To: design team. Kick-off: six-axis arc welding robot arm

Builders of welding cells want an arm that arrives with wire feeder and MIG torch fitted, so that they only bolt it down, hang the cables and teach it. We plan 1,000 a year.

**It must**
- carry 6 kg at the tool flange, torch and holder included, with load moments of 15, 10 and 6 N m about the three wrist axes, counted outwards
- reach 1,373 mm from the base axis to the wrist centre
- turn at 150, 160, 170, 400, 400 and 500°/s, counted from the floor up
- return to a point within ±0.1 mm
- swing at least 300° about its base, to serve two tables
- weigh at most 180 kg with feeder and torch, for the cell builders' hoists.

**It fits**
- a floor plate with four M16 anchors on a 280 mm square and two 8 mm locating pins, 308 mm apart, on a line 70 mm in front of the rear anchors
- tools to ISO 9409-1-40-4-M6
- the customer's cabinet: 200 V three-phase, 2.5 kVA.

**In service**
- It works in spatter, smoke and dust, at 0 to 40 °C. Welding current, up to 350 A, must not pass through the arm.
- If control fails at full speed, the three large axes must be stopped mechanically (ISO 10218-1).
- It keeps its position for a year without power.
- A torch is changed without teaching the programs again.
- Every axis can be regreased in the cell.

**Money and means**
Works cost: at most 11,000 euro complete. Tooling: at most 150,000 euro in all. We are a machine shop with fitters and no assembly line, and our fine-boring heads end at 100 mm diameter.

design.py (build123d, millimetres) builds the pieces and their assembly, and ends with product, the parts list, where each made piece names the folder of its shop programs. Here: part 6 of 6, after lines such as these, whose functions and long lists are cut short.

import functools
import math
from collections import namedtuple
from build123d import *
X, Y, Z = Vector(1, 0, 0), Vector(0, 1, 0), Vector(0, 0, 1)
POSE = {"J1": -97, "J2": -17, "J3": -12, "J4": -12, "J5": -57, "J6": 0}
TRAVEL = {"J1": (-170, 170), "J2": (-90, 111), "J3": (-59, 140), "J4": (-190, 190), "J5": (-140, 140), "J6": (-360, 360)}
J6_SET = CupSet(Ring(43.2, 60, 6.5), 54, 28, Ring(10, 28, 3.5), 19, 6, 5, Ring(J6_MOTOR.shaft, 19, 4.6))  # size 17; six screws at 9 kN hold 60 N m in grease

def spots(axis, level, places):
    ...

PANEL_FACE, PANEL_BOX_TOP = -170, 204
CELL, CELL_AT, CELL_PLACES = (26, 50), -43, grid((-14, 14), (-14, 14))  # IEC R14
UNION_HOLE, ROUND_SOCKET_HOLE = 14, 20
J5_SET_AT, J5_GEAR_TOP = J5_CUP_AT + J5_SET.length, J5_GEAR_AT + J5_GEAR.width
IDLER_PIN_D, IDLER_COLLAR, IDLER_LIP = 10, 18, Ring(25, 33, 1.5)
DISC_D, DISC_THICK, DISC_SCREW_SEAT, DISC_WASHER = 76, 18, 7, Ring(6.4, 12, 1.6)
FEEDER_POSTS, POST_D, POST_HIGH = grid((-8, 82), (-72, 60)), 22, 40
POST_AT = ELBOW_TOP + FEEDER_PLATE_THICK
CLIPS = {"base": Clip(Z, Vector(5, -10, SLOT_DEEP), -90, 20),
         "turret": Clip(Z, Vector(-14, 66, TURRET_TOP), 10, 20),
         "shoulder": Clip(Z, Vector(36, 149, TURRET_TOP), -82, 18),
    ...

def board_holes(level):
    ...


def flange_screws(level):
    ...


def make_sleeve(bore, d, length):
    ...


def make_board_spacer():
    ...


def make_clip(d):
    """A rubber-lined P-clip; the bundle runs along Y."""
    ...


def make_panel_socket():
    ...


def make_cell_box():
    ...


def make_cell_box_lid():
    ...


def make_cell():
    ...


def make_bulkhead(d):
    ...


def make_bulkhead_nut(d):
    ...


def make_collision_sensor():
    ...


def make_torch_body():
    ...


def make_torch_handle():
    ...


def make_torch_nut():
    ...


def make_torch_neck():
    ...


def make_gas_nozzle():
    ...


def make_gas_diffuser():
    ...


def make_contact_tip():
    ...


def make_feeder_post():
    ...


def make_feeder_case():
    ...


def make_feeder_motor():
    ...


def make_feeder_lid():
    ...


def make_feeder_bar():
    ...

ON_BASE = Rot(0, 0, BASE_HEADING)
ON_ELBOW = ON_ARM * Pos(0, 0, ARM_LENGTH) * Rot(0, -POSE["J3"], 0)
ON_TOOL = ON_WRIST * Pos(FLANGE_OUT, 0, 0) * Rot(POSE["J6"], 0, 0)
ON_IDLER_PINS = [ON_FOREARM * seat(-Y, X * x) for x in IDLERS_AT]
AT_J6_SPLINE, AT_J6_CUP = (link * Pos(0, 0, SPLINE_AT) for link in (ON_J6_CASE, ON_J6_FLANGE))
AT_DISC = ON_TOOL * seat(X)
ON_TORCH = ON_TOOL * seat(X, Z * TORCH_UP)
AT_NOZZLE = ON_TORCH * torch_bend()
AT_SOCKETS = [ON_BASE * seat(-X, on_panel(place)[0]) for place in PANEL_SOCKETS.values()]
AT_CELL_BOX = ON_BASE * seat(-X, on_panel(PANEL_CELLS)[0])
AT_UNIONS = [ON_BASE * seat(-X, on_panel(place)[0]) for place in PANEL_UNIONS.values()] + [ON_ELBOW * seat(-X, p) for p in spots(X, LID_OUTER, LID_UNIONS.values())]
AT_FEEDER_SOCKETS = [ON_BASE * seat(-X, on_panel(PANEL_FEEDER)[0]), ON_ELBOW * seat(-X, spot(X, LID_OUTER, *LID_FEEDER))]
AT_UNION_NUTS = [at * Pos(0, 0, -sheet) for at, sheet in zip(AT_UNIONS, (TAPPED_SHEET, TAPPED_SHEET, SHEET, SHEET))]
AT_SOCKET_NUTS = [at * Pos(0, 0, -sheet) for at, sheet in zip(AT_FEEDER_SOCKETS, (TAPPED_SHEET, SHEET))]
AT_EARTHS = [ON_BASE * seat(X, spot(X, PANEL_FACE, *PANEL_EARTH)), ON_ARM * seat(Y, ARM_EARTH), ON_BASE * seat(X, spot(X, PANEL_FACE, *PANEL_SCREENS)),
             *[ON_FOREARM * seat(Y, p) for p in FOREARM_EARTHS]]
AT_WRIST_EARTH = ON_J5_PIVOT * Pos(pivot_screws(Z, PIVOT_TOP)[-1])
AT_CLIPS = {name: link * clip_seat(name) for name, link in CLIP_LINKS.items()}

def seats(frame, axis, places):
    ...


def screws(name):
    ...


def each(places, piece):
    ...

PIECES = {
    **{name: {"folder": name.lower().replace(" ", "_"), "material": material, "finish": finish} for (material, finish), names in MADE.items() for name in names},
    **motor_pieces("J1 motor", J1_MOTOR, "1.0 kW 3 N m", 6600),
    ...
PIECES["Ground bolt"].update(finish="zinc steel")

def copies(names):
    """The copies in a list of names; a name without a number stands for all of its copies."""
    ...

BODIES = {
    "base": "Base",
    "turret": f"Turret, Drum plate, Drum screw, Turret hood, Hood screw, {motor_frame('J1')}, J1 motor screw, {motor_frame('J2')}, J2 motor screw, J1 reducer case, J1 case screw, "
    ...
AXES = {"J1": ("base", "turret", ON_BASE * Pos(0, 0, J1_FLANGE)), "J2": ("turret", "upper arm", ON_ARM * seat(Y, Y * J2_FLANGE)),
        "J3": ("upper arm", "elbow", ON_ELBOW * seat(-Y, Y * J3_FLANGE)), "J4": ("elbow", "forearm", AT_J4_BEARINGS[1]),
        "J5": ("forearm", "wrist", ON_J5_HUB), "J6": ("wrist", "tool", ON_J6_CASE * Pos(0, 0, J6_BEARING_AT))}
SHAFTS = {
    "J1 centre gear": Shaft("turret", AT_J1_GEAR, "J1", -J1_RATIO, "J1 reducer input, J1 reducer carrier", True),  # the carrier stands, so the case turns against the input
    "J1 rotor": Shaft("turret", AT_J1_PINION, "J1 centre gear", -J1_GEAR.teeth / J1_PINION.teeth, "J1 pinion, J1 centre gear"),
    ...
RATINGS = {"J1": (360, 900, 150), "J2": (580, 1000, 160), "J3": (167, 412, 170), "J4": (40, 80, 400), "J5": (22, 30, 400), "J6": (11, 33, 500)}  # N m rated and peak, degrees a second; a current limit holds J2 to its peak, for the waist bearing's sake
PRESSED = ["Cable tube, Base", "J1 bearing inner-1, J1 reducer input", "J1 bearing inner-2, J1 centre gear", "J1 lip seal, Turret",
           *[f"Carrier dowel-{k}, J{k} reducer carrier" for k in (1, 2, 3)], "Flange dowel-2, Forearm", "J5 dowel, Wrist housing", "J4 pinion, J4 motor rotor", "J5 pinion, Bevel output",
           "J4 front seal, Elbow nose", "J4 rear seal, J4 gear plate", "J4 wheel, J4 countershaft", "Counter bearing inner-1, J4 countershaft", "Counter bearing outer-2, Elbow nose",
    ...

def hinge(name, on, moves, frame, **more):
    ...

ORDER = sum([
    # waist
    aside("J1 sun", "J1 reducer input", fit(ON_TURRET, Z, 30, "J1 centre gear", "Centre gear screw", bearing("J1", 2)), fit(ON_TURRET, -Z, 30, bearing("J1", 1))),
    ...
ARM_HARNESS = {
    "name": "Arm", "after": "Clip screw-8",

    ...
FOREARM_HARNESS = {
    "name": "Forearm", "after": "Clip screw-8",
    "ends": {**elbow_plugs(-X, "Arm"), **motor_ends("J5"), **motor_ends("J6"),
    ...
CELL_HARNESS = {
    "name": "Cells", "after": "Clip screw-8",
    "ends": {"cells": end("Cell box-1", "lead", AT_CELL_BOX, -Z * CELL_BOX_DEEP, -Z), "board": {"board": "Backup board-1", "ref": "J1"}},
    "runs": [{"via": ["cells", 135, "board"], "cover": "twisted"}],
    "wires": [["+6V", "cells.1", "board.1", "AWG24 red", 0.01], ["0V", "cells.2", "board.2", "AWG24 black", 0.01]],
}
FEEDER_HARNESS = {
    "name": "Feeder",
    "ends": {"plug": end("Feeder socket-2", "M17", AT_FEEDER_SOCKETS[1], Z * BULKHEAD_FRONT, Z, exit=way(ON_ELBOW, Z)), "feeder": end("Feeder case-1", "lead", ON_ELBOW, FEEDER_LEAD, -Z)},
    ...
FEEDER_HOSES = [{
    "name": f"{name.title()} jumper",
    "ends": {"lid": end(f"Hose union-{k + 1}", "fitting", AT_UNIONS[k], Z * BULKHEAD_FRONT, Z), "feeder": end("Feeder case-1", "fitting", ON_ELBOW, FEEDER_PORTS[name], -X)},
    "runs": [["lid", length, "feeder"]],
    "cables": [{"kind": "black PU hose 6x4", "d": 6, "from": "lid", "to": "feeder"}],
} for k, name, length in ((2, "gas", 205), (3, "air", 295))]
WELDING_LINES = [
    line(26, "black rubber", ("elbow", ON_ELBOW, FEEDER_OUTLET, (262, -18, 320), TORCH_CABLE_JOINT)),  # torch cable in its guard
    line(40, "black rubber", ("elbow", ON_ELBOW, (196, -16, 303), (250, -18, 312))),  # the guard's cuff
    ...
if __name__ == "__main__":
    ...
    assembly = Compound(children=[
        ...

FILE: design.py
        *each([at * Pos(0, 0, J5_GEAR_TOP) for at in ON_IDLER_PINS], make_sleeve(4.3, IDLER_COLLAR, 1)),  # Idler washer
        AT_J6_SPLINE * Pos(0, 0, J6_SET.spline.width) * make_sleeve(3.2, 14, 1),  # J6 hub washer-1
        *each(AT_EARTHS, make_sleeve(5.3, 10, 1)),  # Earth washer
        AT_WRIST_EARTH * make_sleeve(3.2, 7, 0.5),  # Wrist earth washer-1
        *each(seats(AT_DISC, Z, flange_screws(DISC_SCREW_SEAT)), make_sleeve(*DISC_WASHER)),  # Disc washer
        *each(seats(ON_BASE, X, board_holes(PANEL_FACE)), make_board_spacer()),  # Board spacer
        *[AT_CLIPS[name] * make_clip(CLIPS[name].d) for name in ("base", "turret")],  # Large clip
        *[AT_CLIPS[name] * make_clip(CLIPS[name].d) for name in ("shoulder", "arm low", "arm high", "elbow")],  # Middle clip
        AT_CLIPS["motors"] * make_clip(CLIPS["motors"].d),  # Small clip-1
        AT_CLIPS["forearm"] * make_clip(CLIPS["forearm"].d),  # Forearm clip-1
        AT_CLIPS["pocket"] * make_clip(CLIPS["pocket"].d),  # Pocket clip-1
        AT_CLIPS["feeder"] * make_clip(CLIPS["feeder"].d),  # Feeder clip-1
        AT_SOCKETS[0] * make_panel_socket(),  # Power socket-1
        AT_SOCKETS[1] * make_panel_socket(),  # Signal socket-1
        AT_CELL_BOX * make_cell_box(),  # Cell box-1
        AT_CELL_BOX * make_cell_box_lid(),  # Cell box lid-1
        *each(seats(AT_CELL_BOX, Z, spots(Z, CELL_AT, CELL_PLACES)), make_cell()),  # Cell
        *each(AT_UNIONS, make_bulkhead(UNION_HOLE)),  # Hose union
        *each(AT_UNION_NUTS, make_bulkhead_nut(UNION_HOLE)),  # Hose union nut
        *each(AT_FEEDER_SOCKETS, make_bulkhead(ROUND_SOCKET_HOLE)),  # Feeder socket
        *each(AT_SOCKET_NUTS, make_bulkhead_nut(ROUND_SOCKET_HOLE)),  # Feeder socket nut
        AT_DISC * Pos(0, 0, DISC_THICK) * make_collision_sensor(),  # Collision sensor-1
        ON_TORCH * make_torch_body(),  # Torch body-1
        ON_TORCH * make_torch_handle(),  # Torch sleeve-1
        ON_TORCH * make_torch_nut(),  # Torch gland-1
        ON_TORCH * make_torch_neck(),  # Torch neck-1
        AT_NOZZLE * make_gas_diffuser(),  # Gas diffuser-1
        AT_NOZZLE * make_gas_nozzle(),  # Gas nozzle-1
        AT_NOZZLE * make_contact_tip(),  # Contact tip-1
        *each(seats(ON_ELBOW, Z, spots(Z, POST_AT, FEEDER_POSTS)), make_feeder_post()),  # Feeder post
        ON_ELBOW * make_feeder_case(),  # Feeder case-1
        ON_ELBOW * make_feeder_motor(),  # Feeder motor-1
        ON_ELBOW * make_feeder_lid(),  # Feeder lid-1
        ON_ELBOW * make_feeder_bar(),  # Feeder bar-1
        *screws("Ground bolt"),  # Ground bolt
        *screws("Bottom plate screw"),  # Bottom plate screw
        *screws("Board screw"),  # Board screw
        *screws("Panel screw"),  # Panel screw
        *screws("Socket screw"),  # Socket screw
        *screws("Cell lid screw"),  # Cell lid screw
        *screws("Earth screw"),  # Earth screw
        *screws("J1 carrier screw"),  # J1 carrier screw
        *screws("J1 case screw"),  # J1 case screw
        *screws("Centre gear screw"),  # Centre gear screw
        *screws("J1 pinion screw"),  # J1 pinion screw
        *screws("J1 motor screw"),  # J1 motor screw
        *screws("J2 motor screw"),  # J2 motor screw
        *screws("J2 case screw"),  # J2 case screw
        *screws("J2 carrier screw"),  # J2 carrier screw
        *screws("Input gear screw"),  # Input gear screw
        *screws("Drum screw"),  # Drum screw
        *screws("Hood screw"),  # Hood screw
        *screws("Blanking screw"),  # Blanking screw
        *screws("Clip screw"),  # Clip screw
        *screws("Loop cover screw"),  # Loop cover screw
        *screws("Liner screw"),  # Liner screw
        *screws("Arm cover screw"),  # Arm cover screw
        *screws("J3 case screw"),  # J3 case screw
        *screws("J3 carrier screw"),  # J3 carrier screw
        *screws("J3 motor screw"),  # J3 motor screw
        *screws("Collar screw"),  # Collar screw
        *screws("Tail screw"),  # Tail screw
        *screws("Lid screw"),  # Lid screw
        *screws("J4 motor screw"),  # J4 motor screw
        *screws("J4 pinion screw"),  # J4 pinion screw
        *screws("Adapter screw"),  # Adapter screw
        *screws("Nose screw"),  # Nose screw
        *screws("J4 gear screw"),  # J4 gear screw
        *screws("Forearm screw"),  # Forearm screw
        *screws("Bevel screw"),  # Bevel screw
        *screws("J5 motor screw"),  # J5 motor screw
        *screws("J5 pinion screw"),  # J5 pinion screw
        *screws("J5 cup screw"),  # J5 cup screw
        *screws("J5 spline screw"),  # J5 spline screw
        *screws("Pivot screw"),  # Pivot screw
        *screws("Wrist earth screw"),  # Wrist earth screw
        *screws("Side cover screw"),  # Side cover screw
        *screws("Gear cover screw"),  # Gear cover screw
        *screws("Idler screw"),  # Idler screw
        *screws("J6 motor screw"),  # J6 motor screw
        *screws("J6 hub screw"),  # J6 hub screw
        *screws("Spline screw"),  # Spline screw
        *screws("Cup screw"),  # Cup screw
        *screws("J6 housing screw"),  # J6 housing screw
        *screws("Disc screw"),  # Disc screw
        *screws("Sensor screw"),  # Sensor screw
        *screws("Bracket screw"),  # Bracket screw
        *screws("Clamp screw"),  # Clamp screw
        *screws("Feeder plate screw"),  # Feeder plate screw
        *screws("Feeder motor screw"),  # Feeder motor screw
        *screws("Feeder bar screw"),  # Feeder bar screw
        *screws("Feeder screw"),  # Feeder screw
    ])

    product = {
        "name": "Six-axis arc welding robot",
        "yearly": 1000,
        "pieces": PIECES,
        "bodies": {body: copies(names) for body, names in BODIES.items()},
        # the flat joints of the J4, J5 and J6 gear rooms are closed with flange sealant, and are only screwed here
        "joins": [[*copies(pair), "press"] for pair in PRESSED] + [["Torch body-1", "Torch clamp-1", "clamp"]],
        "joints": [hinge(name, *axis, range=[end - POSE[name] for end in TRAVEL[name]]) for name, axis in AXES.items()]
                  + [hinge(name, shaft.on, name, shaft.frame) for name, shaft in SHAFTS.items()],
        "couples": [{"follows": name, "drive": shaft.follows, "ratio": shaft.ratio, "between": copies(shaft.between), "unit": shaft.unit} for name, shaft in SHAFTS.items()],
        "drives": [{"joint": name, "by": copies(f"{name} motor stator, {name} motor rotor"), "rated": rated, "peak": peak, "speed": speed, "brake": True}
                   for name, (rated, peak, speed) in RATINGS.items()],
        "tools": [{"on": "Tool flange-1", "at": ON_TOOL.position, "payload_kg": 6}],
        "harnesses": [ARM_HARNESS, FOREARM_HARNESS, CELL_HARNESS, FEEDER_HARNESS, *FEEDER_HOSES],
        "cables": WELDING_LINES,  # bought with their end fittings and hung by the installer, who narrows the wrist's travel to what the torch cable allows
        "order": ORDER,
        "show": [{"move": {"J1": 4, "J2": 14, "J3": 13, "J5": 1}, "seconds": 1, "steady": True},
                 {"move": {"J2": 4, "J3": 24, "J4": 30, "J5": 20, "J6": -25}, "seconds": 0.6},
                 {"move": {"J1": 174, "J4": 42, "J6": -45}, "seconds": 1.8},
                 {"move": {"J2": 42, "J3": 34, "J4": 24, "J5": 6, "J6": -20}, "seconds": 0.6},
                 {"move": {"J1": 166, "J2": 24, "J3": 10, "J4": 12, "J5": 12, "J6": 15}, "seconds": 1, "steady": True},
                 {"move": {"J1": 0, "J2": 0, "J3": 0, "J4": 0, "J5": 0, "J6": 0}, "seconds": 1.8}],
        "stands": False,
        "mounted": copies("Base"),  # on four M16 anchors, which belong to the floor of the cell
        "spec": {"grams": 138000 + 9000, "volts": 200, "watts": 2500, "mates": [["Tool flange-1", "PCD 40"]]},  # the arm, and an estimate for feeder, holder and torch
    }
